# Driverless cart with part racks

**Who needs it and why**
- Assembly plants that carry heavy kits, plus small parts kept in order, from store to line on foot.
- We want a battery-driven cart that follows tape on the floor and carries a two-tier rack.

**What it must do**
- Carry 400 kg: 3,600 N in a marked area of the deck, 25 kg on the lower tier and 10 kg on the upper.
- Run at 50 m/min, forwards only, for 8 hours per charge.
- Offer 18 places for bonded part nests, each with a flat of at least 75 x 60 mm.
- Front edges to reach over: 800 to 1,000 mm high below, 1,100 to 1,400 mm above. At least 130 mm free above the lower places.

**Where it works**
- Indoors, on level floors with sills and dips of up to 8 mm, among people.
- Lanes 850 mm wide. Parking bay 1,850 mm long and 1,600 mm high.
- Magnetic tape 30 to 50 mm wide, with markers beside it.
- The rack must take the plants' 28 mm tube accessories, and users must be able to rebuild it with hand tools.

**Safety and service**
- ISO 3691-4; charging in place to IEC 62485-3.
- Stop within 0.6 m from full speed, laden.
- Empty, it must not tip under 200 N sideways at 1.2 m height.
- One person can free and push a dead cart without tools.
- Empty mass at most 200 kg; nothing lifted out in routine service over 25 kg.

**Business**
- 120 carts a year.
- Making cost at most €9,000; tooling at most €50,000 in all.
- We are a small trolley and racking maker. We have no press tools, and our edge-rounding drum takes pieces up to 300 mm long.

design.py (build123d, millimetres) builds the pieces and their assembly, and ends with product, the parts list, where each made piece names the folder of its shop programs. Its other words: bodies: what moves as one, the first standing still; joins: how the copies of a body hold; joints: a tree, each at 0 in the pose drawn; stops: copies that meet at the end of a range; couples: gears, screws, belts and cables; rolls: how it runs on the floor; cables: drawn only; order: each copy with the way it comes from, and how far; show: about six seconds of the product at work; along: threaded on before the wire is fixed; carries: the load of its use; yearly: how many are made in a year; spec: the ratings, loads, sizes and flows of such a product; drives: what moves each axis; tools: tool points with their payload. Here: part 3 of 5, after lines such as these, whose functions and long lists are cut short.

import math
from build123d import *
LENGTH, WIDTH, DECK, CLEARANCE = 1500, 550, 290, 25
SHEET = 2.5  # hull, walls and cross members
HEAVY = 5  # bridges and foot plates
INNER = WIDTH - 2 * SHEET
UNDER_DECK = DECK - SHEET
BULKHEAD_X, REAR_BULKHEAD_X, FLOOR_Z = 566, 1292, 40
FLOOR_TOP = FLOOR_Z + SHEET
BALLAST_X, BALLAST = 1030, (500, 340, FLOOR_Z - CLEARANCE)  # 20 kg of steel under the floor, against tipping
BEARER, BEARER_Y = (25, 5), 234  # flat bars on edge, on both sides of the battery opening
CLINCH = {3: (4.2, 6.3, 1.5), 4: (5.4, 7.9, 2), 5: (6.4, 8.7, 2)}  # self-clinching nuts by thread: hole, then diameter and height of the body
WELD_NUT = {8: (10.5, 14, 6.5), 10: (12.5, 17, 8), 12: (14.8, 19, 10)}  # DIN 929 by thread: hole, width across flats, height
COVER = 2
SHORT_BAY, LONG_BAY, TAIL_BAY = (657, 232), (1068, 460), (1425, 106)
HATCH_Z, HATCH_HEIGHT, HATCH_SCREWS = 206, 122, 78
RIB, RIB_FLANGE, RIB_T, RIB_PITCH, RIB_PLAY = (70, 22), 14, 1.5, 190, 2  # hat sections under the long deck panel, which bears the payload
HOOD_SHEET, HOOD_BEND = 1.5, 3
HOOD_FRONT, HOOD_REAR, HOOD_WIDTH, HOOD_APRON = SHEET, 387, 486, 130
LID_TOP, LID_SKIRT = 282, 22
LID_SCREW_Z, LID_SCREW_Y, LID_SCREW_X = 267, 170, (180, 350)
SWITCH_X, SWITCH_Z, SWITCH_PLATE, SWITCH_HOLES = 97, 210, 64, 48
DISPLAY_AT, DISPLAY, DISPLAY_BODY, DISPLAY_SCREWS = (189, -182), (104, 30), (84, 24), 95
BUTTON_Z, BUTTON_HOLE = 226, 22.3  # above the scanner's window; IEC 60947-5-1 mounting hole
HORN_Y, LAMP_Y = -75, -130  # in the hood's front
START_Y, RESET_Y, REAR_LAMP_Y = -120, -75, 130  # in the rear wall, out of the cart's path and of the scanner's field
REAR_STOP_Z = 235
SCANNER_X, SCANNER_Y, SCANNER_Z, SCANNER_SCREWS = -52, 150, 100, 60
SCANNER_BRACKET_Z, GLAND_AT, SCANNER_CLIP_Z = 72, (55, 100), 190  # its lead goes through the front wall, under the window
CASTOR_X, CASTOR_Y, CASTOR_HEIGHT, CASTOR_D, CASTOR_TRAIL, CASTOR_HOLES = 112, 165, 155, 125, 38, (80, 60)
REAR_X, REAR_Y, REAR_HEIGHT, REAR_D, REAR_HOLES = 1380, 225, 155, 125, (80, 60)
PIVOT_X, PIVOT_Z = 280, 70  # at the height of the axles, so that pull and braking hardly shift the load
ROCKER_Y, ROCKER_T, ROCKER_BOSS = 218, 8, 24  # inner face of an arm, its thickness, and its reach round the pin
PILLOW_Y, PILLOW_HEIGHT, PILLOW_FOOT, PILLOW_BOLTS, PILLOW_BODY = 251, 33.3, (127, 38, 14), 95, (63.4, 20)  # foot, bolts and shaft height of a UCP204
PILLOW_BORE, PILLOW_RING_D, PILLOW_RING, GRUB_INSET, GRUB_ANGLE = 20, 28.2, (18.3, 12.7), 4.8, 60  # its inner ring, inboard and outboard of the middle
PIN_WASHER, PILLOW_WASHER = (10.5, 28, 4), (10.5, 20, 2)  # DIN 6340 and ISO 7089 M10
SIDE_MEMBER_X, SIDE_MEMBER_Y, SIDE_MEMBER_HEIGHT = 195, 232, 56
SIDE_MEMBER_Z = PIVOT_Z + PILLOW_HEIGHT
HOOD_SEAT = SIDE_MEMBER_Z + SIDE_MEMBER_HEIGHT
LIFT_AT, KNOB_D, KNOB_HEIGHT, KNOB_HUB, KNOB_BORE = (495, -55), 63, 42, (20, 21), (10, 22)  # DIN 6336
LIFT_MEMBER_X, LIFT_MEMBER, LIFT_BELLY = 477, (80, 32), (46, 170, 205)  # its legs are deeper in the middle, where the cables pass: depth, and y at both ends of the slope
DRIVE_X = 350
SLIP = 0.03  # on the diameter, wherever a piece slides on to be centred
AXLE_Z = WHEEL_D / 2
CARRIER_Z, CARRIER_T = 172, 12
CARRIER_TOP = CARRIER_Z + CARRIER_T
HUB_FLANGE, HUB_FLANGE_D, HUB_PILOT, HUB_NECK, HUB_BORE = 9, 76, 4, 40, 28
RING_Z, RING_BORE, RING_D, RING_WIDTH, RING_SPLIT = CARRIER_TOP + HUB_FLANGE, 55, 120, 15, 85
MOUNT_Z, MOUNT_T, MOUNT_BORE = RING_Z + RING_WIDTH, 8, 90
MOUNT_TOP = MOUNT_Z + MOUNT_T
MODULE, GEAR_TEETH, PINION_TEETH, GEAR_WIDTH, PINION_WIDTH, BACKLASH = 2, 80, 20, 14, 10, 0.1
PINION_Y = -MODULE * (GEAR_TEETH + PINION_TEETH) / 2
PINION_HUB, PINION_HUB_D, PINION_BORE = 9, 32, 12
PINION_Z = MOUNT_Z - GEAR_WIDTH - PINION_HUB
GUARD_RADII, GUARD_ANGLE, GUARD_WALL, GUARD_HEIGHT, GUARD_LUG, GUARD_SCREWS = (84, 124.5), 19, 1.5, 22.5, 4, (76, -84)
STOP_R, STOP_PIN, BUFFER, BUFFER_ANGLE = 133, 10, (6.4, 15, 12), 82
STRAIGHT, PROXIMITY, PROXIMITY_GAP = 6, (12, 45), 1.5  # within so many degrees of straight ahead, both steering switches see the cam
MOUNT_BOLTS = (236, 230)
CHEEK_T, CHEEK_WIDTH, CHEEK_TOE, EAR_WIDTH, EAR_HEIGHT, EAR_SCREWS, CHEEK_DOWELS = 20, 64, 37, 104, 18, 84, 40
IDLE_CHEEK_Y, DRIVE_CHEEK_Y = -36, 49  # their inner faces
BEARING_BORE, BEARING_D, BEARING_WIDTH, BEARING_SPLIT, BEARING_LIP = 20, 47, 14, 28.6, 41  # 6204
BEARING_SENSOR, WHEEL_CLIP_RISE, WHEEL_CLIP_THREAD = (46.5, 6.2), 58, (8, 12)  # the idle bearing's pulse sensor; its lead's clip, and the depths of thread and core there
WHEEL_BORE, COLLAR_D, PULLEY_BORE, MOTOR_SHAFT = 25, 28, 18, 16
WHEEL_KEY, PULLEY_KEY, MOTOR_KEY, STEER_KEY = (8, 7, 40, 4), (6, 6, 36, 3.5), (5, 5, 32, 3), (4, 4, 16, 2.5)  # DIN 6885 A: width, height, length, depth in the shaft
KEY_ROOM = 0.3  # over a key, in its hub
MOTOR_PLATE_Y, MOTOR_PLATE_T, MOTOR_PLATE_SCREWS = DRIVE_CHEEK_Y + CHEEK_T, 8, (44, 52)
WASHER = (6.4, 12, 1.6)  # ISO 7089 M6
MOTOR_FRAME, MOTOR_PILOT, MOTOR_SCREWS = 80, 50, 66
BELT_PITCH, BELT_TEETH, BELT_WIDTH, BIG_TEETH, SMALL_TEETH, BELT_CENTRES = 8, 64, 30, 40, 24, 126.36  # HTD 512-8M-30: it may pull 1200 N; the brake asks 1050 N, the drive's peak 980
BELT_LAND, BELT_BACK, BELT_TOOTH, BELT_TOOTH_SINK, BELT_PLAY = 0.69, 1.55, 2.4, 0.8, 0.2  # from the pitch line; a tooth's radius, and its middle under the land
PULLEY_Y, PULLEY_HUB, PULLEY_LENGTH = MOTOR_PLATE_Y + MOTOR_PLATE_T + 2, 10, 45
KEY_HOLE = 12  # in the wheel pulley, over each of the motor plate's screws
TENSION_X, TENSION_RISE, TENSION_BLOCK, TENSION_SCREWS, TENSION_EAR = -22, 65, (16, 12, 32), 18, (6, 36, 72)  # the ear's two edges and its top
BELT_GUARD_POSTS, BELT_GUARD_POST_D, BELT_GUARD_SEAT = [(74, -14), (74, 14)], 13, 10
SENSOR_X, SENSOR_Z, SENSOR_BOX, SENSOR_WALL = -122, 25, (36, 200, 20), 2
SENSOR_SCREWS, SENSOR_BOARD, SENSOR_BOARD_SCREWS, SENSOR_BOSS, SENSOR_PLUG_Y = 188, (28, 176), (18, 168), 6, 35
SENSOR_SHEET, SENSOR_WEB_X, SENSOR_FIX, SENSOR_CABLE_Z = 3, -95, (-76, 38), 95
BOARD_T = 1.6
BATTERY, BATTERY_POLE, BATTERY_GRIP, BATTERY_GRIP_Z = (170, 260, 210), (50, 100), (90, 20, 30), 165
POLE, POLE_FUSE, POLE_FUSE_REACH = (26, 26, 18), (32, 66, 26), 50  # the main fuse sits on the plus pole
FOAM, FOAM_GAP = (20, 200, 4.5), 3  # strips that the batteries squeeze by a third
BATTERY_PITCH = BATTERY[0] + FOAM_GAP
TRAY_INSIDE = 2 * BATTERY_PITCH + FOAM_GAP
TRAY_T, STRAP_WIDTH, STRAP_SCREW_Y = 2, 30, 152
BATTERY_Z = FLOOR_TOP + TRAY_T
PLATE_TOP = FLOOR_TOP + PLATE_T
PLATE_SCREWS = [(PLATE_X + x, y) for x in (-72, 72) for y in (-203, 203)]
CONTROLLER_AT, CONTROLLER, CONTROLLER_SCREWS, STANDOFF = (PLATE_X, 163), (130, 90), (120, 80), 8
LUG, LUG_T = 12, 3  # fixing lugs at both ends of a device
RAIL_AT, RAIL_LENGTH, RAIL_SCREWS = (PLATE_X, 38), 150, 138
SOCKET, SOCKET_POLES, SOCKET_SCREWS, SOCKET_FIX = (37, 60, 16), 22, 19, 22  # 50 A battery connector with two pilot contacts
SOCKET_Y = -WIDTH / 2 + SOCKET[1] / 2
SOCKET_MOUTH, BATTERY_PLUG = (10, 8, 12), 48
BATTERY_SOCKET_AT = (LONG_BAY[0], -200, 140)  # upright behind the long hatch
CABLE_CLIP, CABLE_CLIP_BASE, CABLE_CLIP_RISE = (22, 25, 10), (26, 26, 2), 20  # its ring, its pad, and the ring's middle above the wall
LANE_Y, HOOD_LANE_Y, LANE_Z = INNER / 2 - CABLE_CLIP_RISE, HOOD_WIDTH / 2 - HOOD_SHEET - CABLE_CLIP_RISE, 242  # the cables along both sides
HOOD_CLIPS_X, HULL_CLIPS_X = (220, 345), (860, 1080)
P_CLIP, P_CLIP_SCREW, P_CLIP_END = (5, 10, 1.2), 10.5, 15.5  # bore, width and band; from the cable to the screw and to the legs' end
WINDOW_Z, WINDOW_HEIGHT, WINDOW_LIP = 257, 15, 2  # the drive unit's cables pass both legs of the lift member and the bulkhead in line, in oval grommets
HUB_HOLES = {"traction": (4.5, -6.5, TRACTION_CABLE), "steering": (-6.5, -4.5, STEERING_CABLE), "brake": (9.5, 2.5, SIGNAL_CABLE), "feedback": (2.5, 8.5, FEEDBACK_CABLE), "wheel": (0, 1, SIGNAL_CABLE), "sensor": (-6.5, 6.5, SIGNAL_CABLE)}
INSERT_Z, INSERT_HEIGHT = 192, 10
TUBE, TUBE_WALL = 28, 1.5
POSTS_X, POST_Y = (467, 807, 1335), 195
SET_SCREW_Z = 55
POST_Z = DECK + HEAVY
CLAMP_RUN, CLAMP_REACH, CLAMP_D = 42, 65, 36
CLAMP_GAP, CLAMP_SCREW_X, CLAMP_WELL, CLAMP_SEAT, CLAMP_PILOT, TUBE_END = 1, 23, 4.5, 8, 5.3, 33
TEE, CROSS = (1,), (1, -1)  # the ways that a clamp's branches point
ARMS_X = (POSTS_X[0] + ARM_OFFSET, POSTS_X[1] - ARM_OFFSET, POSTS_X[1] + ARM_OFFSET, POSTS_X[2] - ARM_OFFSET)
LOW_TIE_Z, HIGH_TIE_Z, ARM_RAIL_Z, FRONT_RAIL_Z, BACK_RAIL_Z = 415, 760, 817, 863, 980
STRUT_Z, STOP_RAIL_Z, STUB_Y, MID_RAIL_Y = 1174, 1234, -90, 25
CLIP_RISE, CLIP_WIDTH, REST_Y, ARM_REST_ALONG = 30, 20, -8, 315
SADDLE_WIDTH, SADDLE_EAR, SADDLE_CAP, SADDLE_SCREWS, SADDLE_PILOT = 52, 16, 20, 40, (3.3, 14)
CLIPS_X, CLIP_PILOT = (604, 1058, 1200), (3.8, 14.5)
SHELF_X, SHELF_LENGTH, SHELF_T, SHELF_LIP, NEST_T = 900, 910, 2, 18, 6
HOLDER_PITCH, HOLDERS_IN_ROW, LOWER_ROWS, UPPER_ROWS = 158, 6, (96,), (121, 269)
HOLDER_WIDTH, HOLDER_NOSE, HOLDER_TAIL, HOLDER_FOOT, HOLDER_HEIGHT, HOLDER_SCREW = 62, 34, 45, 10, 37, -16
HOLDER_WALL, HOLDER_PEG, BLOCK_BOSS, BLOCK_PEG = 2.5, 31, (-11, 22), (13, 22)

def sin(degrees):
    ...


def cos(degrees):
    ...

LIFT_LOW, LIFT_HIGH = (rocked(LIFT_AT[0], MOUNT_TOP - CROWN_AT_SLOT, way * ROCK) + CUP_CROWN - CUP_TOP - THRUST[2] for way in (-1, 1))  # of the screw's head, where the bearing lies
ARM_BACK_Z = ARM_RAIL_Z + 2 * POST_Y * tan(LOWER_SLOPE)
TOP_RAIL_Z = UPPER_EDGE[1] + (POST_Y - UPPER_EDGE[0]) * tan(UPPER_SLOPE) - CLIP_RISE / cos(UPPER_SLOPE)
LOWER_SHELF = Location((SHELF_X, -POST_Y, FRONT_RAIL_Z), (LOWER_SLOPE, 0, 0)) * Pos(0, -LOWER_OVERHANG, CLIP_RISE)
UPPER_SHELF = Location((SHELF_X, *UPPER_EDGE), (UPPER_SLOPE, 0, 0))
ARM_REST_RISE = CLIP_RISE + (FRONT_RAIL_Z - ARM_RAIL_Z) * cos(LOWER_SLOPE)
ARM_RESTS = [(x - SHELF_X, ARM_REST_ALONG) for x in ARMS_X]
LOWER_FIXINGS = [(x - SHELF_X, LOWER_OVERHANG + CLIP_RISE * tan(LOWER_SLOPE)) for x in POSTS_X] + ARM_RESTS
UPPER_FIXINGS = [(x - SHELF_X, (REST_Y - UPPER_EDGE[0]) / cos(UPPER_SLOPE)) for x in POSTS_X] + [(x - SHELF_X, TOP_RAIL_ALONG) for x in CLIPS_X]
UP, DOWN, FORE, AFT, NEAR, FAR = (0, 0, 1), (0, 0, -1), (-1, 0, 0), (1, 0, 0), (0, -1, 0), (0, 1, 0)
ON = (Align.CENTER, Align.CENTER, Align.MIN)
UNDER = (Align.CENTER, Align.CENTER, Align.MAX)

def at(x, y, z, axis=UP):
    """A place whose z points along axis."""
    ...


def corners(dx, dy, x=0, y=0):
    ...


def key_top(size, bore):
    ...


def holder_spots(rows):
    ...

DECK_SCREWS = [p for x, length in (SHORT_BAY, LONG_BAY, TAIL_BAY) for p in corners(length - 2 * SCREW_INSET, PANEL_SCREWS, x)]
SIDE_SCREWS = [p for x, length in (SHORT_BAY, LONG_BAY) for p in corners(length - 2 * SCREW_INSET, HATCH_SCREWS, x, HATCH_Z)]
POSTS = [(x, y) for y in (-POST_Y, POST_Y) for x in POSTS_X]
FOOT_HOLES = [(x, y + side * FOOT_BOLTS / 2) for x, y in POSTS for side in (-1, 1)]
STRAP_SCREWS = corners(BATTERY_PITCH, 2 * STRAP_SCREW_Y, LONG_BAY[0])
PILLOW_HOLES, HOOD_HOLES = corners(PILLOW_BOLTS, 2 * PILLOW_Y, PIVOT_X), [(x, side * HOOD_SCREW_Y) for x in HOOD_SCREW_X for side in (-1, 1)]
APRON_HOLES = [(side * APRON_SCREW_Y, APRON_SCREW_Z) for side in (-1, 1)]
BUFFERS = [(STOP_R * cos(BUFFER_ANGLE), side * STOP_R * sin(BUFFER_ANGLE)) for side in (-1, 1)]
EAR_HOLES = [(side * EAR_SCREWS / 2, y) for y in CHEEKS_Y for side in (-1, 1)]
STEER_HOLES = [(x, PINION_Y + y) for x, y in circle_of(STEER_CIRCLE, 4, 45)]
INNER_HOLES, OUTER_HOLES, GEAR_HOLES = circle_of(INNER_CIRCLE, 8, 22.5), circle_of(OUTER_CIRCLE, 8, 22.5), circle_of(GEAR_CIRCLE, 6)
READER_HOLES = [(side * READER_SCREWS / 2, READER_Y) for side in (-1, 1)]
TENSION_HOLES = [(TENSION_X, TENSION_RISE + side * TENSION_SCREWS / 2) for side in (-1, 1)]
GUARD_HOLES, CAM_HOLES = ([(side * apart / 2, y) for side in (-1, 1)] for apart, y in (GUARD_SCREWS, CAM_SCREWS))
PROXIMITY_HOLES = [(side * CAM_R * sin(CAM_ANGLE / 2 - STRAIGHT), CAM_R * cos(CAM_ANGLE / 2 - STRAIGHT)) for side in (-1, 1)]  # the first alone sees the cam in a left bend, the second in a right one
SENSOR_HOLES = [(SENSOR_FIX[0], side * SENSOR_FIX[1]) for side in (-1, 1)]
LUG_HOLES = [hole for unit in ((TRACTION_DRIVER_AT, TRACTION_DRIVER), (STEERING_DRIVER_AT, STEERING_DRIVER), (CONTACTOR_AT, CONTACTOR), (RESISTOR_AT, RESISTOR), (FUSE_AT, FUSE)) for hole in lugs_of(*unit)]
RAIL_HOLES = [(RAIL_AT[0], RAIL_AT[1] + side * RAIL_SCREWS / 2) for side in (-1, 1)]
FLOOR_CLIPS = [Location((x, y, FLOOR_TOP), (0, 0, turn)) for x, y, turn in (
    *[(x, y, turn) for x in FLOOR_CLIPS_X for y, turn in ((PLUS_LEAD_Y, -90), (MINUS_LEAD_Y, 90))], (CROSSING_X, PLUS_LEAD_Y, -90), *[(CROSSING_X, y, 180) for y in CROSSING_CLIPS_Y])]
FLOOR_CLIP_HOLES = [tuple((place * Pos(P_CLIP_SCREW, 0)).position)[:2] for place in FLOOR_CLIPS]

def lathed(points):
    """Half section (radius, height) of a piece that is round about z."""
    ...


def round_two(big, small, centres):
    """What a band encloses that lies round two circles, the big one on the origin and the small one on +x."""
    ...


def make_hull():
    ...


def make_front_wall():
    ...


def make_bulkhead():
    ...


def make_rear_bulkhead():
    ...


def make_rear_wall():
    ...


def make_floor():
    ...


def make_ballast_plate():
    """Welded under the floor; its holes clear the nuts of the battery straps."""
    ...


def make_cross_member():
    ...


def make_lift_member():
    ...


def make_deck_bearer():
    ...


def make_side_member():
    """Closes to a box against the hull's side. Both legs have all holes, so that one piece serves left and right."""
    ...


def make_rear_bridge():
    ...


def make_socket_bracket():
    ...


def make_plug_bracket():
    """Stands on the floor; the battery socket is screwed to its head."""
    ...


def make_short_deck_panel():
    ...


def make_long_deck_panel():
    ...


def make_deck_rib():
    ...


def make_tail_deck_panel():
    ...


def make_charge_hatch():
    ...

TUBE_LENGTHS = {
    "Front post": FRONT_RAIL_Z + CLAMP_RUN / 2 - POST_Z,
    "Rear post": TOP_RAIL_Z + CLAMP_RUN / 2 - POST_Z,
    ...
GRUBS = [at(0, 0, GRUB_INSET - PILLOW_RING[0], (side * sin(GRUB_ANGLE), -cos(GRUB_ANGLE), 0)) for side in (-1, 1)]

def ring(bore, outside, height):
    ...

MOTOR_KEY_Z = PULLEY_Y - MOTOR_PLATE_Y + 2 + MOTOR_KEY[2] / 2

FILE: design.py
def make_traction_shaft():
    r, top = MOTOR_SHAFT / 2 - 0.01, PULLEY_Y + PULLEY_LENGTH - MOTOR_PLATE_Y - 4
    with BuildPart() as shaft:
        revolve(lathed([(0, -15), (r, -15), (r, top - 1), (r - 1, top), (0, top)]), Axis.Z)
        with BuildSketch(Plane.YZ.offset(MOTOR_SHAFT / 2 - MOTOR_KEY[3])):
            with Locations((0, MOTOR_KEY_Z)):
                SlotOverall(MOTOR_KEY[2], MOTOR_KEY[0], rotation=90)
        extrude(amount=MOTOR_KEY[3], mode=Mode.SUBTRACT)
    return shaft.part


def key(size):
    width, height, length, _ = size
    with BuildPart() as piece:
        with BuildSketch(Plane.YZ):
            SlotOverall(length, width, rotation=90)
        extrude(amount=height)
    return piece.part


def pitch_radius(teeth):
    return teeth * BELT_PITCH / (2 * math.pi)


def pulley(teeth, bore, key_size, hub_d, flanged):
    r = pitch_radius(teeth) - BELT_LAND
    with BuildPart() as piece:
        with BuildSketch(Plane.XY.offset(PULLEY_HUB)):
            Circle(r)
            with PolarLocations(r - BELT_TOOTH_SINK, teeth):
                Circle(BELT_TOOTH + BELT_PLAY, mode=Mode.SUBTRACT)
        extrude(amount=PULLEY_LENGTH - PULLEY_HUB)
        Cylinder(hub_d / 2, PULLEY_HUB, align=ON)
        if flanged:
            with Locations((0, 0, PULLEY_HUB), (0, 0, PULLEY_LENGTH - 1.5)):
                Cylinder(r + 3, 1.5, align=ON)
        Hole(bore / 2)
        Box(key_top(key_size, bore) + KEY_ROOM, key_size[0], PULLEY_LENGTH, align=(Align.MIN, Align.CENTER, Align.MIN), mode=Mode.SUBTRACT)
        with Locations(at(0, 0, PULLEY_HUB / 2 + 0.5, AFT)):
            Cylinder(5 / 2, hub_d, align=ON, mode=Mode.SUBTRACT)
    return piece.part


def make_wheel_pulley():
    with BuildPart() as piece:
        add(pulley(BIG_TEETH, PULLEY_BORE, PULLEY_KEY, 40, flanged=False))
        with GridLocations(*MOTOR_PLATE_SCREWS, 2, 2):
            Hole(KEY_HOLE / 2)
    return piece.part


def make_belt():
    big, small = pitch_radius(BIG_TEETH), pitch_radius(SMALL_TEETH)
    lean = math.degrees(math.asin((big - small) / BELT_CENTRES))
    wrap, run = big * math.radians(90 + lean), BELT_CENTRES * cos(lean)

    def tooth(s):
        """Middle of the tooth that lies s along the pitch line from the far side of the big pulley."""
        turn = 180 - math.degrees(min(s, wrap) / big + max(s - wrap - run, 0) / small)
        share = min(max((s - wrap) / run, 0), 1)
        r = big + share * (small - big) - BELT_LAND - BELT_TOOTH_SINK
        return share * BELT_CENTRES + r * cos(turn), r * sin(turn)

    with BuildPart() as belt:
        with BuildSketch():
            for grow, mode in ((BELT_BACK, Mode.ADD), (-BELT_LAND, Mode.SUBTRACT)):
                add(round_two(big + grow, small + grow, BELT_CENTRES), mode=mode)
            upper = [tooth(k * BELT_PITCH) for k in range(BELT_TEETH // 2 + 1)]
            with Locations(*upper, *[(x, -y) for x, y in upper[1:-1]]):
                Circle(BELT_TOOTH)
        extrude(amount=BELT_WIDTH / 2, both=True)
    return belt.part


def pierced(profile, holes):
    """A round rubber piece with a hole for each cable, which it grips."""
    with BuildPart() as piece:
        revolve(lathed(profile), Axis.Z)
        for x, y, d in holes.values():
            with Locations((x, y)):
                Hole(d / 2)
    return piece.part


def grommet(size, panel, holes):
    hole, lip, t = size[0] / 2, size[0] / 2 + size[1], size[1]
    return pierced([(0, -t), (lip, -t), (lip, 0), (hole, 0), (hole, panel), (lip, panel), (lip, panel + t), (0, panel + t)], holes)


def oval_grommet(window, holes):
    with BuildPart() as piece:
        for lip, z, t in ((WINDOW_LIP, -WINDOW_LIP, WINDOW_LIP), (0, 0, SHEET), (WINDOW_LIP, SHEET, WINDOW_LIP)):
            with BuildSketch(Plane.XY.offset(z)):
                SlotOverall(window[1] + 2 * lip, WINDOW_HEIGHT + 2 * lip)
            extrude(amount=t)
        for x, y, d in holes.values():
            with Locations((x, y)):
                Hole(d / 2)
    return piece.part


def make_hub_insert():
    r = HUB_BORE / 2 + 0.04
    ribs = [point for z in (0.5, 3.5, 6.5) for point in ((r, z), (r + 0.4, z + 0.8), (r + 0.4, z + 2), (r, z + 2))]  # the bore squeezes them
    return pierced([(0, 0), (r, 0), *ribs, (r, INSERT_HEIGHT), (0, INSERT_HEIGHT)], HUB_HOLES)


def make_gland():
    with BuildPart() as gland:
        revolve(lathed([(0, -8), (6, -8), (6, 5.5), (8.4, 5.5), (8.4, 16), (6, 22), (0, 22)]), Axis.Z)
        with BuildSketch():
            RegularPolygon(15 / 2, 6, major_radius=False)
        extrude(amount=3.5)
        Hole(6.5 / 2)
    return gland.part


def make_cable_clip():  # its ring snaps open at the top
    bore, outside, width = CABLE_CLIP
    with BuildPart() as clip:
        Box(*CABLE_CLIP_BASE, align=ON)
        Box(width, 6, CABLE_CLIP_RISE, align=ON)
        with Locations(at(0, 0, CABLE_CLIP_RISE, AFT)):
            Cylinder(outside / 2, width)
            Hole(bore / 2)
    return clip.part


def make_p_clip():
    """The cable runs along y, and the screw stands at +x."""
    bore, width, band = P_CLIP
    with BuildPart() as clip:
        Box(P_CLIP_END, width, 2 * band, align=(Align.MIN, Align.CENTER, Align.MIN))
        with Locations(at(0, 0, band + bore / 2, FAR)):
            Cylinder(bore / 2 + band, width)
            Hole(bore / 2)
        with Locations((P_CLIP_SCREW, 0)):
            Hole(4.4 / 2)
    return clip.part


def make_foam_strip():
    with BuildPart() as strip:
        Box(*FOAM, align=ON)
    return strip.part


def make_battery():
    with BuildPart() as battery:
        Box(*BATTERY, align=ON)
        fillet(battery.edges(), 4)
        with Locations((BATTERY_POLE[0], 0, BATTERY[2])), GridLocations(0, 2 * BATTERY_POLE[1], 1, 2):  # poles under their boots
            Box(*POLE, align=ON)
        with Locations(*[(0, side * (BATTERY[1] - BATTERY_GRIP[1]) / 2, BATTERY_GRIP_Z) for side in (-1, 1)]):  # a handle in each end
            Box(*BATTERY_GRIP, mode=Mode.SUBTRACT)
    return battery.part


def make_main_fuse():
    """A covered holder whose clamp takes the place of the pole's boot; the lead leaves at its end toward -y."""
    with BuildPart() as holder:
        with Locations((0, POLE_FUSE[1] / 2 - POLE_FUSE_REACH)):
            Box(*POLE_FUSE, align=ON)
        fillet(holder.edges().filter_by(Axis.Z), 3)
        Box(*POLE, align=ON, mode=Mode.SUBTRACT)
    return holder.part


def device(size, sockets):
    """A cased unit with a lug at each end, and keyed sockets or terminals on its top."""
    length, width, height = size
    with BuildPart() as case:
        Box(length, width, height, align=ON)
        fillet(case.edges().filter_by(Axis.Z), 3)
        Box(length + 2 * LUG, width - 10, LUG_T, align=ON)
        with GridLocations(length + LUG, 0, 2, 1):
            Hole(4.5 / 2)
        with Locations(*[(x, y, height) for x, y in sockets]):
            Box(14, 14, 8, align=ON)
    return case.part


def rail_device(size, terminals):
    """A unit that clips on the 35 mm rail, with its wire entries on top."""
    length, width, height = size
    with BuildPart() as case:
        with Locations((0, 0, 4)):
            Box(length, width, height - 4, align=ON)
        with BuildSketch(Plane.XZ):
            Polygon((-17, 0), (17, 0), (17, 6.5), (17.5, 6.5), (17.5, 7.5), (-17.5, 7.5), (-17.5, 6.5), (-17, 6.5), align=None)
            with Locations((0, 4)), GridLocations(40, 0, 2, 1):  # the hooks spring into these slits
                Rectangle(2, 24, align=(Align.CENTER, Align.MIN))
        extrude(amount=width, both=True, mode=Mode.SUBTRACT)
        with Locations(*[(x, y, height) for x, y in terminals]):
            Hole(3, 1)
    return case.part


def make_din_rail():  # EN 60715, 35 x 7.5
    with BuildPart() as rail:
        with BuildSketch(Plane.XZ):
            half = [(13.5, 0), (13.5, 6.5), (17.5, 6.5), (17.5, 7.5), (12.5, 7.5), (12.5, 1)]
            Polygon(*half, *[(-x, z) for x, z in half[::-1]], align=None)
        extrude(amount=RAIL_LENGTH / 2, both=True)
        with GridLocations(0, RAIL_SCREWS, 1, 2):
            Hole(4.5 / 2)
    return rail.part


SOCKET_FACE = at(0, -SOCKET[1] / 2, SOCKET[2] / 2, NEAR)


def make_battery_socket():
    with BuildPart() as socket:
        Box(*SOCKET, align=ON)
        with Locations(SOCKET_FACE), GridLocations(SOCKET_POLES, 0, 2, 1):  # the poles lie deep in mouths too narrow for a finger
            Box(*SOCKET_MOUTH, align=UNDER, mode=Mode.SUBTRACT)
        with Locations((0, SOCKET_FIX)), GridLocations(SOCKET_SCREWS, 0, 2, 1):
            Hole(3.4 / 2)
    return socket.part


def make_battery_plug():
    with BuildPart() as plug:
        with Locations(SOCKET_FACE):
            Box(SOCKET[0], SOCKET[2], BATTERY_PLUG, align=ON)
            with GridLocations(SOCKET_POLES, 0, 2, 1):  # shrouds round the contacts
                Box(*[size - 0.2 for size in SOCKET_MOUTH], align=UNDER)
    return plug.part


def make_charge_socket():
    with BuildPart() as socket:
        add(make_battery_socket())
        with Locations(SOCKET_FACE), GridLocations(0, 6, 1, 2):  # pilot contacts, which the charger's plug bridges
            Hole(3 / 2, SOCKET_MOUTH[2])
    return socket.part


def make_scanner_body():
    with BuildPart() as body:
        with Locations((12, 0)):
            Box(72, 84, 55, align=ON)
        fillet(body.edges().filter_by(Axis.Z), 12)
        with GridLocations(0, SCANNER_SCREWS, 1, 2):
            Hole(5 / 2, 10)
        with Locations(at(0, 0, 30, NEAR)):  # keyed M12 plug
            Cylinder(7.5, 56, align=ON)
    return body.part


def make_scanner_optics():
    with BuildPart() as optics:
        revolve(lathed([(0, 55), (24, 55), (44, 104), (49, 106), (49, 115), (39, 115), (37, 110), (0, 110)]), Axis.Z)
    return optics.part


def operator(height):
    """The front of a 22 mm control unit: its collar and threaded barrel."""
    with BuildPart() as piece:
        Cylinder(29.5 / 2, height, align=ON)
        fillet(piece.edges().group_by(Axis.Z)[-1], 2)
        Cylinder(22 / 2, 13, align=UNDER)
    return piece.part


def make_horn():
    with BuildPart() as horn:
        add(operator(13))
        with Locations((0, 0, 13)), PolarLocations(6, 6):
            Hole(3 / 2, 5)
    return horn.part


def make_mushroom():
    with BuildPart() as head:
        with Locations((0, 0, 20)):
            Cylinder(40 / 2, 19, align=ON)
        fillet(head.edges().group_by(Axis.Z)[-1], 9)
        with Locations((0, 0, 11)):
            Cylinder(9, 9, align=ON)
    return head.part


def make_contact_block():
    """Fixing ring and contacts behind the panel."""
    with BuildPart() as block:
        Cylinder(29 / 2, 14, align=UNDER)
        with Locations((0, 0, -14)):
            Box(20, 36, 30, align=UNDER)
        Hole(22 / 2, 13)
    return block.part


def make_switch_front():
    with BuildPart() as front:
        Box(SWITCH_PLATE, SWITCH_PLATE, 6, align=ON)
        fillet(front.edges().filter_by(Axis.Z), 3)
        Cylinder(19, 12, align=ON)
        Box(44, 12, 28, align=ON)
        with Locations((0, 0, 6)), GridLocations(SWITCH_HOLES, SWITCH_HOLES, 2, 2):
            CounterBoreHole(4.5 / 2, 8.5 / 2, 3)
    return front.part


def make_switch_body():
    with BuildPart() as body:
        Box(58, 58, 48, align=UNDER)
        Cylinder(5, HOOD_SHEET, align=ON)
        with GridLocations(SWITCH_HOLES, SWITCH_HOLES, 2, 2):
            Hole(4 / 2, 12)
    return body.part


def make_display():
    with BuildPart() as display:
        Box(*DISPLAY, 2.5, align=ON)
        fillet(display.edges().filter_by(Axis.Z), 4)
        Box(*DISPLAY_BODY, 22, align=UNDER)
        with Locations((-14, 0, 2.5)):  # window
            Box(54, 18, 1, mode=Mode.SUBTRACT)
        with Locations((29, 0, 2.5)), GridLocations(13, 11, 2, 2):  # keys
            Box(10, 8, 1, align=ON)
        with GridLocations(DISPLAY_SCREWS, 0, 2, 1):
            Hole(3.4 / 2)
    return display.part


def make_tube_plug():
    bore = TUBE / 2 - TUBE_WALL
    with BuildPart() as plug:
        revolve(lathed([(0, 3), (TUBE / 2 - 2, 3), (TUBE / 2, 1.2), (TUBE / 2, 0), (bore - 1.2, 0), (bore - 1.2, -12), (bore - 2.6, -12), (bore - 2.6, 1.5), (0, 1.5)]), Axis.Z)
        with Locations(*[(0, 0, z) for z in (-4, -7, -10)]):  # ribs that the tube bends back
            add(ring(2 * bore - 4, 2 * bore + 0.6, 0.8))
    return plug.part


# ---------------------------------------------------------------- Standard fasteners
HEADS = {  # diameter (or across flats) and height of the head, and the key
    "ISO4762": {3: (5.5, 3, 2.5), 5: (8.5, 5, 4), 6: (10, 6, 5), 8: (13, 8, 6), 10: (16, 10, 8)},
    "ISO7380": {3: (5.7, 1.65, 2), 4: (7.6, 2.2, 2.5), 5: (9.5, 2.75, 3), 8: (14, 4.4, 5)},
    "ISO4017": {6: (10, 4, 0)},
    "TAPPING": {2.9: (5.5, 2.4, 2), 4.2: (8, 3.5, 3), 4.8: (9.1, 4, 3.5), 6.3: (12, 5.2, 5)},
}
NUTS = {"ISO7040 M5": (5, 8, 4.7, 1.5), "ISO4035 M12x1": (12, 18, 6, 0), "ISO4035 M12x1.5": (12, 18, 6, 0)}


def screw(name):
    standard, size = name.split()
    d, length = map(float, size.lstrip("M").split("x"))
    point = 0.8 * d if standard == "TAPPING" else 0.1 * d
    with BuildPart() as piece:
        revolve(lathed([(0, 0), (0, -length), ((0.1 if standard == "TAPPING" else 0.4) * d, -length), (d / 2, point - length), (d / 2, 0)]), Axis.Z)
        head, height, drive = HEADS[standard][d] if standard in HEADS else (0, 0, d / 2)
        if standard == "ISO4017":
            with BuildSketch():
                RegularPolygon(head / 2, 6, major_radius=False)
            extrude(amount=height)
        elif head:
            rim, crown = {"ISO4762": (0.9, 0.45), "ISO7380": (0.3, 0.26), "TAPPING": (0.55, 0.33)}[standard]
            revolve(lathed([(0, 0), (head / 2, 0), (head / 2, rim * height), (crown * head, height), (0, height)]), Axis.Z)
        if drive:
            with BuildSketch(Plane.XY.offset(height)):
                RegularPolygon(drive / 2, 6, major_radius=False)
            extrude(amount=-0.55 * (height or 0.7 * d), mode=Mode.SUBTRACT)
    return piece.part


def nut(name):
    d, flats, height, collar = NUTS[name]
    with BuildPart() as piece:
        with BuildSketch():
            RegularPolygon(flats / 2, 6, major_radius=False)
        extrude(amount=height)
        if collar:
            Cylinder(0.46 * flats, height + collar, align=ON)
        Hole(d / 2)
    return piece.part


def dowel(d, length):
    with BuildPart() as pin:
        Cylinder(d / 2, length, align=ON)
        chamfer(pin.edges().filter_by(GeomType.CIRCLE), 0.5)
    return pin.part


def clinch_nut(name):
    d = int(name[-1])
    shank, body, height = CLINCH[d]
    with BuildPart() as piece:
        Cylinder(body / 2, height, align=ON)
        Cylinder(shank / 2, 0.9, align=UNDER)
        Hole(d / 2)
    return piece.part


def weld_nut(name):
    d = int(name.split("M")[1])
    hole, flats, height = WELD_NUT[d]
    with BuildPart() as piece:
        with BuildSketch():
            RegularPolygon(flats / 2, 6, major_radius=False)
        extrude(amount=height)
        Cylinder(hole / 2 - 0.1, 1, align=UNDER)  # pilot
        Hole(d / 2)
    return piece.part


# ---------------------------------------------------------------- Where the pieces stand
def drive(x, y, z, axis=UP):
    return at(DRIVE_X + x, y, z, axis)


def names(piece, count, first=1):
    return [f"{piece}-{k}" for k in range(first, first + count)]


FLIP = Rot(180, 0, 0)
AXLE, MOTOR = drive(0, 0, AXLE_Z, FAR), drive(BELT_CENTRES, MOTOR_PLATE_Y, AXLE_Z, FAR)

BIG_PULLEY, SMALL_PULLEY = AXLE * Pos(0, 0, PULLEY_Y), AXLE * Pos(BELT_CENTRES, 0, PULLEY_Y)
PINION = drive(0, PINION_Y, PINION_Z) * Rot(0, 0, 180 / PINION_TEETH)
CHEEKS = [drive(0, IDLE_CHEEK_Y - CHEEK_T, AXLE_Z, FAR) * Rot(0, 0, 180), drive(0, MOTOR_PLATE_Y, AXLE_Z, NEAR)]
BEARINGS = [cheek * Pos(0, 0, CHEEK_T - BEARING_WIDTH) for cheek in CHEEKS]
CASTORS, REARS = [(CASTOR_X, s * CASTOR_Y) for s in (-1, 1)], [(REAR_X, s * REAR_Y) for s in (-1, 1)]
CASTOR_BOLTS, REAR_BOLTS = [p for c in CASTORS for p in corners(*CASTOR_HOLES[::-1], *c)], [p for c in REARS for p in corners(*REAR_HOLES, *c)]
PILLOWS = [at(PIVOT_X, -PILLOW_Y, PIVOT_Z, NEAR), at(PIVOT_X, PILLOW_Y, PIVOT_Z, FAR) * Rot(0, 0, 180)]  # upside down, so that the hull presses on their feet
PINS = [place * Pos(0, 0, ROCKER_Y + ROCKER_T - PILLOW_Y) for place in PILLOWS]
PIN_WASHERS, PILLOW_WASHERS = [place * Pos(0, 0, -ROCKER_T) * FLIP for place in PINS], [at(x, y, SIDE_MEMBER_Z - PILLOW_FOOT[2], DOWN) for x, y in PILLOW_HOLES]
LIFT_SCREW = at(*LIFT_AT, LIFT_LOW)
PROXIMITY_Z = CARRIER_TOP + HEAVY + PROXIMITY_GAP
P_CLIPS = [*FLOOR_CLIPS, CHEEKS[0] * Pos(0, WHEEL_CLIP_RISE, CHEEK_T)]
WINDOWS_X = (LIFT_MEMBER_X - LIFT_MEMBER[0] / 2, LIFT_MEMBER_X + LIFT_MEMBER[0] / 2 - SHEET, BULKHEAD_X)
MOTOR_PLATE_FACE = AXLE * Pos(0, 0, MOTOR_PLATE_Y + MOTOR_PLATE_T)
TENSION_Y, TENSION_LENGTH = MOTOR_PLATE_Y + TENSION_BLOCK[1] / 2, 40
CABLE_CLIPS = [*[at(x, s * (HOOD_LANE_Y + CABLE_CLIP_RISE), LANE_Z, (0, -s, 0)) for s in (-1, 1) for x in HOOD_CLIPS_X], *[at(x, INNER / 2, LANE_Z, NEAR) for x in HULL_CLIPS_X],
               at(HOOD_FRONT + HOOD_SHEET, GLAND_AT[0], SCANNER_CLIP_Z, AFT) * Rot(0, 0, 90)]
STOP_BUTTONS = [at(HOOD_FRONT, 0, BUTTON_Z, FORE), at(LENGTH, 0, REAR_STOP_Z, AFT)]
HORN, LAMP = (at(HOOD_FRONT, y, BUTTON_Z, FORE) for y in (HORN_Y, LAMP_Y))
START, RESET, REAR_LAMP = (at(LENGTH, y, REAR_STOP_Z, AFT) for y in (START_Y, RESET_Y, REAR_LAMP_Y))
SWITCH = at(SWITCH_X, -HOOD_WIDTH / 2, SWITCH_Z, NEAR)
LID_NUTS = [at(HOOD_FRONT + HOOD_SHEET, s * LID_SCREW_Y, LID_SCREW_Z, AFT) for s in (-1, 1)] + [at(x, HOOD_WIDTH / 2 - HOOD_SHEET, LID_SCREW_Z, NEAR) for x in LID_SCREW_X]
GLAND = at(0, *GLAND_AT, FORE)
DISPLAY_HOLES = [(DISPLAY_AT[0] + s * DISPLAY_SCREWS / 2, DISPLAY_AT[1]) for s in (-1, 1)]
SCANNER_HOLES_Y = [SCANNER_Y + s * SCANNER_SCREWS / 2 for s in (-1, 1)]
MOTOR_PLATE_WASHERS = [MOTOR_PLATE_FACE * Pos(x, y) for x, y in corners(*MOTOR_PLATE_SCREWS)]
BATTERIES_X = [LONG_BAY[0] + s * BATTERY_PITCH / 2 for s in (-1, 1)]
FOAM_STRIPS = [  # on both sides of the tray, between the batteries, and inside each strap's back and legs
    *[Location((LONG_BAY[0] + s * TRAY_INSIDE / 2, 0, BATTERY_Z + 16), (0, -90 * s, 0)) for s in (-1, 1)], Location((LONG_BAY[0] - FOAM_GAP / 2, 0, BATTERY_Z + BATTERY[2] / 2), (0, 90, 0)),
    *[place for x in BATTERIES_X for place in (at(x, 0, BATTERY_Z + BATTERY[2] + FOAM_GAP, DOWN), *[at(x, s * (BATTERY[1] / 2 + FOAM_GAP), BATTERY_Z + BATTERY[2] / 2, (0, -s, 0)) for s in (-1, 1)])]]
SENSOR_BOARD_Z = SENSOR_Z + SENSOR_WALL + SENSOR_BOSS
CONTROLLER_Z = FLOOR_TOP + STANDOFF
SOCKET_Z = HATCH_Z - SOCKET[2] / 2
CHARGE_SOCKET, BATTERY_SOCKET = at(SHORT_BAY[0], SOCKET_Y, SOCKET_Z), at(*BATTERY_SOCKET_AT, FORE) * Pos(0, 0, -SOCKET[2] / 2)
POLE_X, BATTERY_TOP = [LONG_BAY[0] + s * (BATTERY_PITCH / 2 - BATTERY_POLE[0]) for s in (-1, 1)], BATTERY_Z + BATTERY[2]
TRACTION_SOCKETS = {"motor": (-48, -9), "feedback": (-48, 9), "speed": (-24, -9), "torque off": (-24, 9), "logic": (0, 0), "bus in": (24, -9), "bus out": (24, 9), "plus": (48, -9), "minus": (48, 9)}
STEERING_SOCKETS = {"logic": (-50, 0), "motor": (-30, 0), "torque off": (-10, 0), "bus": (10, 0), "minus": (30, 0), "plus": (50, 0)}
CONTACTOR_SOCKETS, RESISTOR_SOCKETS = {"in": (-24, 0), "coil": (0, -10), "mirror": (0, 10), "out": (24, 0)}, {"in": (0, 8), "out": (0, -8)}
FUSE_SOCKETS = {"battery": (28, -8), "switch": (28, 8), "charge": (-28, 0)}  # the first two are joined; the fuse lies between them and the third
BLOCK_TERMINALS, RAIL_FUSE_TERMINALS = [(-24, -6), (-24, 6), (0, 0), (24, 0), (-12, 8), (12, 8)], [(-22, 0), (22, 0)]
RELAY_ROWS = (("traction torque off", "steering torque off", "speed", "precharge", "minus", "plus"), ("charge", "coil", "mirror", "controller", "rear stop", "reset"), ("right", "left", "brake", "wheel", "scanner", "stop"))
RELAY_TERMINALS = {name: (16 * (k - 2.5), 14 * (row - 1)) for row, signals in enumerate(RELAY_ROWS) for k, name in enumerate(signals)}

# The rack: each tube's place, each clamp with the tubes that it grips, and the bays in the order in which they are built.
TUBES = {kind: [] for kind in TUBE_LENGTHS}
TUBES["Front post"], TUBES["Rear post"], TUBES["Stub"] = ([at(x, y, z) for x in POSTS_X] for y, z in ((-POST_Y, POST_Z), (POST_Y, POST_Z), (STUB_Y, STRUT_Z - CLAMP_RUN / 2)))
FRONT_POSTS, REAR_POSTS, STUBS = names("Front post", 3), names("Rear post", 3), names("Stub", 3)
HALVES, SLEEVES, CLAMP_SCREWS, GRIPS, BAYS = {"Tee base": [], "Tee cap": [], "Cross base": [], "Cross cap": []}, [], [], [], []


def span(kind, a, b):
    """A tube between two joints' centres, with a sleeve on each end: its name, its direction and its sleeves."""
    a, b = Vector(a), Vector(b)
    way = (b - a).normalized()
    TUBES[kind].append(Plane(a + way * TUBE_END, z_dir=way).location)
    SLEEVES.extend([Plane(a + way * TUBE_END, z_dir=way).location, Plane(b - way * TUBE_END, z_dir=-way).location])
    return f"{kind}-{len(TUBES[kind])}", way, names("Grip sleeve", 2, len(SLEEVES) - 1)


def clamp(centre, branch, normal, through, sleeves):
    """Two halves round the tube `through` and one or two sleeves: the halves' names and the numbers of their screws."""
    kind, branches = ("Tee", TEE) if len(sleeves) == 1 else ("Cross", CROSS)
    place = Plane(centre, x_dir=branch, z_dir=normal).location
    HALVES[f"{kind} base"].append(place * FLIP)
    HALVES[f"{kind} cap"].append(place)
    CLAMP_SCREWS.extend(place * Pos(side * CLAMP_SCREW_X, 0, CLAMP_SEAT) for side in branches)
    halves = [f"{kind} {half}-{len(HALVES[f'{kind} cap'])}" for half in ("base", "cap")]
    GRIPS.extend([[through, halves[1], "clamp"], *([halves[1], sleeve, "clamp"] for sleeve in sleeves)])
    return halves, list(range(len(CLAMP_SCREWS) - len(sleeves) + 1, len(CLAMP_SCREWS) + 1))


def braces(kind, xs, a, b, normal, on_a, on_b):
    """Parallel tubes from a to b (y and z), one at each x, with a tee at each end."""
    spans = [span(kind, (x, *a), (x, *b)) for x in xs]
    clamps = [clamp((x, *end), way * sign, normal, on, [sleeve]) for x, (_, way, sleeves), *ons in zip(xs, spans, on_a, on_b) for end, sign, on, sleeve in zip((a, b), (1, -1), ons, sleeves)]
    BAYS.append((spans, clamps, normal))
    return [name for name, _, _ in spans]


def rail(y, z, normal, on):
    """A short and a long tube along x, in two tees and a cross. Gives the tube at each arm."""
    first, middle, last = ((x, y, z) for x in POSTS_X)
    short, long = span("Short rail", first, middle), span("Long rail", middle, last)
    clamps = [clamp(first, AFT, normal, on[0], short[2][:1]), clamp(middle, AFT, normal, on[1], [long[2][0], short[2][1]]), clamp(last, FORE, normal, on[2], long[2][1:])]
    BAYS.append(([short, long], clamps, normal))
    return [short[0], short[0], long[0], long[0]]


def arms(kind, a, b, on_a, on_b):
    slope = math.degrees(math.atan2(b[1] - a[1], b[0] - a[0]))
    braces(kind, ARMS_X, a, b, (0, -sin(slope), cos(slope)), on_a, on_b)


braces("Tie", POSTS_X, (-POST_Y, LOW_TIE_Z), (POST_Y, LOW_TIE_Z), AFT, FRONT_POSTS, REAR_POSTS)
braces("Tie", POSTS_X[::2], (-POST_Y, HIGH_TIE_Z), (POST_Y, HIGH_TIE_Z), AFT, FRONT_POSTS[::2], REAR_POSTS[::2])
arms("Lower arm", (-POST_Y, ARM_RAIL_Z), (POST_Y, ARM_BACK_Z), rail(-POST_Y, ARM_RAIL_Z, NEAR, FRONT_POSTS), rail(POST_Y, ARM_BACK_Z, FAR, REAR_POSTS))
rail(-POST_Y, FRONT_RAIL_Z, NEAR, FRONT_POSTS)
rail(POST_Y, BACK_RAIL_Z, FAR, REAR_POSTS)
STRUTS = braces("Strut", POSTS_X, (STUB_Y, STRUT_Z), (POST_Y, STRUT_Z), AFT, STUBS, REAR_POSTS)
rail(STUB_Y, STOP_RAIL_Z, NEAR, STUBS)
MID_RAILS, TOP_RAILS = rail(MID_RAIL_Y, STRUT_Z, UP, STRUTS), rail(POST_Y, TOP_RAIL_Z, FAR, REAR_POSTS)
arms("Upper arm", (MID_RAIL_Y, STRUT_Z), (POST_Y, TOP_RAIL_Z), MID_RAILS, TOP_RAILS)

RAIL_CLIPS, TRAY_RESTS = [Location((x, POST_Y, TOP_RAIL_Z), (0, 0, 90)) for x in CLIPS_X], [at(x, REST_Y, STRUT_Z) for x in POSTS_X]
ARM_SADDLES = [LOWER_SHELF * Pos(x, y, -ARM_REST_RISE) for x, y in ARM_RESTS]
SADDLES, SADDLED = ARM_SADDLES + TRAY_RESTS + RAIL_CLIPS, [*names("Lower arm", 4), *STRUTS, TOP_RAILS[0], *TOP_RAILS[2:]]
PLUGS = [at(x, y, z, way) for y, z, way in ((POST_Y, TOP_RAIL_Z + CLAMP_RUN / 2, UP), (STUB_Y, STOP_RAIL_Z + CLAMP_RUN / 2, UP), (STUB_Y, STRUT_Z - CLAMP_RUN / 2, DOWN)) for x in POSTS_X]
SHELF_TOP = SHELF_T + NEST_T
HOLDERS = [shelf * Pos(x, y, SHELF_TOP) for shelf, rows in ((LOWER_SHELF, LOWER_ROWS), (UPPER_SHELF, UPPER_ROWS)) for x, y in holder_spots(rows)]
SHELF_SCREWS = [shelf * Pos(x, y, SHELF_TOP) for shelf, fixings in ((LOWER_SHELF, LOWER_FIXINGS), (UPPER_SHELF, UPPER_FIXINGS)) for x, y in fixings]

# Standard parts: what each is sold as, and its places. The holders' screws are locked by nylon-insert nuts, those of rocker and drive unit by threadlocker, the other metric screws by a nylon patch.
FASTENERS = {
    "Hull nut": ("CLINCH M5", [at(x, y, UNDER_DECK, DOWN) for x, y in DECK_SCREWS] + [at(x, -INNER / 2, z, FAR) for x, z in SIDE_SCREWS]),
    "Floor nut": ("CLINCH M5", [at(x, y, FLOOR_Z, DOWN) for x, y in PLATE_SCREWS + STRAP_SCREWS]),
    "Clip nut": ("CLINCH M4", [at(x, y, FLOOR_Z, DOWN) for x, y in FLOOR_CLIP_HOLES]),
    "Bracket nut": ("CLINCH M5", [at(SHEET, y, SCANNER_BRACKET_Z, AFT) for y in SCANNER_HOLES_Y]),
    "Device nut": ("CLINCH M4", [at(x, y, FLOOR_TOP, DOWN) for x, y in LUG_HOLES + RAIL_HOLES]),
    "Clinch nut": ("CLINCH M4", LID_NUTS),
    "Display nut": ("CLINCH M3", [at(x, y, LID_TOP - HOOD_SHEET, DOWN) for x, y in DISPLAY_HOLES]),
    "Member nut": ("CLINCH M5", [at(x, y, HOOD_SEAT - SHEET, DOWN) for x, y in HOOD_HOLES]),
    "Apron nut": ("CLINCH M5", [at(HOOD_FRONT + HOOD_SHEET, y, z, AFT) for y, z in APRON_HOLES]),
    "Foot nut": ("DIN929 M8", [at(x, y, UNDER_DECK - SHEET, DOWN) for x, y in FOOT_HOLES]),
    "Rear nut": ("DIN929 M8", [at(x, y, REAR_HEIGHT + HEAVY) for x, y in REAR_BOLTS]),
    "Pillow nut": ("DIN929 M10", [at(x, y, SIDE_MEMBER_Z + SHEET) for x, y in PILLOW_HOLES]),
    "Mount nut": ("DIN929 M10", [drive(x, y, MOUNT_TOP + HEAVY) for x, y in corners(*MOUNT_BOLTS)]),
    "Lift nut": ("DIN929 M12", [at(*LIFT_AT, DECK)]),
    "Steering switch nut": ("ISO4035 M12x1", [drive(x, y, z, way) for z, way in ((MOUNT_TOP, UP), (MOUNT_Z, DOWN)) for x, y in PROXIMITY_HOLES]),
    "Pillow bolt": ("ISO4762 M10x30", [place * Pos(0, 0, PILLOW_WASHER[2]) for place in PILLOW_WASHERS]),
    "Pin screw": ("ISO4762 M10x20", [place * Pos(0, 0, PIN_WASHER[2]) for place in PIN_WASHERS]),
    "Grub screw": ("ISO4026 M6x5", [place * grub * Pos(0, 0, (PILLOW_BORE - SLIP) / 2 + 5) for place in PILLOWS for grub in GRUBS]),
    "Mount bolt": ("ISO4762 M10x25", [drive(x, y, MOUNT_Z, DOWN) for x, y in corners(*MOUNT_BOLTS)]),
    "Gland nut": ("ISO4035 M12x1.5", [GLAND * Pos(0, 0, -SHEET) * FLIP]),
    "Cover screw": ("ISO7380 M5x8", [at(x, y, DECK + COVER) for x, y in DECK_SCREWS] + [at(x, -WIDTH / 2 - COVER, z, NEAR) for x, z in SIDE_SCREWS]),
    "Hood screw": ("ISO7380 M5x8", [at(x, y, HOOD_SEAT + HOOD_SHEET) for x, y in HOOD_HOLES] + [at(0, y, z, FORE) for y, z in APRON_HOLES]),
    "Lid screw": ("ISO7380 M4x6", [place * Pos(0, 0, -2 * HOOD_SHEET) * FLIP for place in LID_NUTS]),
    "Display screw": ("ISO7380 M3x6", [at(x, y, LID_TOP + 2.5) for x, y in DISPLAY_HOLES]),
    "Switch screw": ("ISO7380 M4x12", [SWITCH * Pos(x, y, 3) for x, y in corners(SWITCH_HOLES, SWITCH_HOLES)]),
    "Scanner screw": ("ISO7380 M5x10", [at(SCANNER_X, y, SCANNER_Z - SHEET, DOWN) for y in SCANNER_HOLES_Y]),
    "Bracket screw": ("ISO7380 M5x8", [at(-SHEET, y, SCANNER_BRACKET_Z, FORE) for y in SCANNER_HOLES_Y]),
    "Castor bolt": ("ISO4762 M8x12", [at(x, y, CASTOR_HEIGHT - 3, DOWN) for x, y in CASTOR_BOLTS]),
    "Rear bolt": ("ISO4762 M8x20", [at(x, y, REAR_HEIGHT - 4, DOWN) for x, y in REAR_BOLTS]),
    "Buffer screw": ("ISO4762 M6x20", [drive(x, y, MOUNT_Z - BUFFER[2], DOWN) for x, y in BUFFERS]),
    "Outer ring screw": ("ISO4762 M5x16", [drive(x, y, RING_Z + 5.4, DOWN) for x, y in OUTER_HOLES]),
    "Inner ring screw": ("ISO4762 M5x35", [drive(x, y, CARRIER_Z, DOWN) for x, y in INNER_HOLES]),
    "Gear screw": ("ISO4762 M5x20", [drive(x, y, MOUNT_TOP) for x, y in GEAR_HOLES]),
    "Reader screw": ("ISO4762 M3x16", [drive(x, y, MOUNT_TOP + 10) for x, y in READER_HOLES]),
    "Encoder set screw": ("ISO4026 M4x8", [drive(-HUB_NECK / 2 - 8, 0, MOUNT_TOP + 14, FORE)]),
    "Steering motor screw": ("ISO4762 M5x20", [drive(x, y, CARRIER_TOP) for x, y in STEER_HOLES]),
    "Guard screw": ("ISO7380 M4x12", [drive(x, y, CARRIER_TOP + GUARD_LUG) for x, y in GUARD_HOLES]),
    "Cam screw": ("ISO7380 M5x16", [drive(x, y, CARRIER_TOP + HEAVY) for x, y in CAM_HOLES]),
    "Clip screw": ("ISO7380 M4x8", [place * Pos(P_CLIP_SCREW, 0, 2 * P_CLIP[2]) for place in P_CLIPS]),
    "Set screw": ("ISO4026 M5x8", [PINION * at(key_top(STEER_KEY, PINION_BORE) + 8, 0, PINION_HUB / 2, AFT), BIG_PULLEY * at(key_top(PULLEY_KEY, PULLEY_BORE) + 8, 0, PULLEY_HUB / 2 + 0.5, AFT),
                                   SMALL_PULLEY * at(key_top(MOTOR_KEY, MOTOR_SHAFT) + 8, 0, PULLEY_HUB / 2 + 0.5, AFT)]),
    "Cheek screw": ("ISO4762 M8x30", [drive(x, y, CARRIER_Z - EAR_HEIGHT, DOWN) for x, y in EAR_HOLES]),
    "Motor plate screw": ("ISO4762 M6x25", [place * Pos(0, 0, WASHER[2]) for place in MOTOR_PLATE_WASHERS]),  # a key reaches them through the wheel pulley
    "Tension block screw": ("ISO4762 M6x25", [drive(x, MOTOR_PLATE_Y + TENSION_BLOCK[1], AXLE_Z + rise, FAR) for x, rise in TENSION_HOLES]),
    "Tension screw": (f"ISO4017 M6x{TENSION_LENGTH}", [drive(TENSION_EAR[0] - TENSION_LENGTH, TENSION_Y, AXLE_Z + TENSION_RISE, FORE)]),
    "Belt guard screw": ("ISO7380 M4x16", [MOTOR_PLATE_FACE * Pos(x, y, BELT_GUARD_SEAT) for x, y in BELT_GUARD_POSTS]),
    "Traction motor screw": ("ISO4762 M6x20", [MOTOR * Pos(x, y, MOTOR_PLATE_T) for x, y in corners(MOTOR_SCREWS, MOTOR_SCREWS)]),
    "Sensor bracket screw": ("ISO4762 M5x12", [drive(x, y, CARRIER_Z - SENSOR_SHEET, DOWN) for x, y in SENSOR_HOLES]),
    "Sensor housing screw": ("TAPPING 4.2x16", [drive(SENSOR_X, s * SENSOR_SCREWS / 2, SENSOR_Z + SENSOR_BOX[2] + SENSOR_SHEET) for s in (-1, 1)]),
    "Sensor board screw": ("TAPPING 2.9x8", [drive(x, y, SENSOR_BOARD_Z + BOARD_T) for x, y in corners(*SENSOR_BOARD_SCREWS, SENSOR_X)]),
    "Plate screw": ("ISO7380 M5x8", [at(x, y, PLATE_TOP) for x, y in PLATE_SCREWS]),
    "Device screw": ("ISO7380 M4x8", [at(x, y, PLATE_TOP + LUG_T) for x, y in LUG_HOLES] + [at(x, y, PLATE_TOP + 1) for x, y in RAIL_HOLES]),
    "Controller screw": ("ISO7380 M3x6", [at(x, y, CONTROLLER_Z + BOARD_T) for x, y in corners(*CONTROLLER_SCREWS, *CONTROLLER_AT)]),
    "Socket screw": ("ISO4762 M3x20", [place * Pos(s * SOCKET_SCREWS / 2, SOCKET_FIX, SOCKET[2]) for place in (CHARGE_SOCKET, BATTERY_SOCKET) for s in (-1, 1)]),
    "Strap screw": ("ISO7380 M5x10", [at(x, y, BATTERY_Z + TRAY_T) for x, y in STRAP_SCREWS]),
    "Foot bolt": ("ISO7380 M8x20", [at(x, y, POST_Z) for x, y in FOOT_HOLES]),
    "Foot set screw": ("ISO4026 M5x6", [at(x, y + TUBE / 2 + 6, POST_Z + SET_SCREW_Z, FAR) for x, y in POSTS]),
    "Clamp screw": ("TAPPING 6.3x25", CLAMP_SCREWS),
    "Shelf screw": ("TAPPING 4.8x22", SHELF_SCREWS),
    "Saddle screw": ("TAPPING 4.2x32", [place * Pos(side * SADDLE_SCREWS / 2, 0, -SADDLE_CAP) * FLIP for place in SADDLES for side in (-1, 1)]),
    "Holder screw": ("ISO7380 M5x25", [place * Pos(0, HOLDER_SCREW, HOLDER_FOOT) for place in HOLDERS]),
    "Holder nut": ("ISO7040 M5", [place * Pos(0, HOLDER_SCREW, -SHELF_TOP) * FLIP for place in HOLDERS]),
    "Block screw": ("TAPPING 4.2x16", [place * Pos(*BLOCK_BOSS, HOLDER_HEIGHT - HOLDER_WALL) * FLIP for place in HOLDERS]),
}


def placed(piece, places):
    return [place * piece for place in places]


def fasteners(name):
    sold_as, places = FASTENERS[name]
    model = nut if sold_as in NUTS else {"CLINCH": clinch_nut, "DIN929": weld_nut}.get(sold_as.split()[0], screw)
    return placed(model(sold_as), places)


def every(name):
    return names(name, len(FASTENERS[name][1]))


if __name__ == "__main__":
    assembly = Compound(children=[
        Location() * make_hull(),  # Hull-1
        Location() * make_front_wall(),  # Front wall-1
        Location((BULKHEAD_X, 0, 0)) * make_bulkhead(),  # Bulkhead-1
        Location((REAR_BULKHEAD_X, 0, 0)) * make_rear_bulkhead(),  # Rear bulkhead-1
        Location((LENGTH - SHEET, 0, 0)) * make_rear_wall(),  # Rear wall-1
        Location((0, 0, FLOOR_Z)) * make_floor(),  # Floor-1
        Location((BALLAST_X, 0, FLOOR_Z)) * make_ballast_plate(),  # Ballast plate-1
        *placed(make_cross_member(), [at(x, 0, UNDER_DECK) for x in POSTS_X[1:]]),  # Cross member
        Location((LIFT_MEMBER_X, 0, UNDER_DECK)) * make_lift_member(),  # Lift member-1
        *placed(make_deck_bearer(), [at(REAR_BULKHEAD_X, s * BEARER_Y, UNDER_DECK, NEAR) for s in (-1, 1)]),  # Deck bearer
        *placed(make_side_member(), [at(PIVOT_X, s * SIDE_MEMBER_Y, HOOD_SEAT - SIDE_MEMBER_HEIGHT / 2, (0, -s, 0)) for s in (-1, 1)]),  # Side member
        Location((REAR_X, 0, REAR_HEIGHT + HEAVY)) * make_rear_bridge(),  # Rear bridge-1
        Location((SHORT_BAY[0], SOCKET_Y + SOCKET_FIX, SOCKET_Z)) * make_socket_bracket(),  # Socket bracket-1
        BATTERY_SOCKET * FLIP * make_plug_bracket(),  # Plug bracket-1
        Location((SHORT_BAY[0], 0, DECK)) * make_short_deck_panel(),  # Short deck panel-1
        Location((LONG_BAY[0], 0, DECK)) * make_long_deck_panel(),  # Long deck panel-1
        *placed(make_deck_rib(), [at(LONG_BAY[0] + s * RIB_PITCH / 2, 0, DECK) for s in (-1, 1)]),  # Deck rib
        Location((TAIL_BAY[0], 0, DECK)) * make_tail_deck_panel(),  # Tail deck panel-1
        at(SHORT_BAY[0], -WIDTH / 2, HATCH_Z, NEAR) * make_charge_hatch(),  # Charge hatch-1
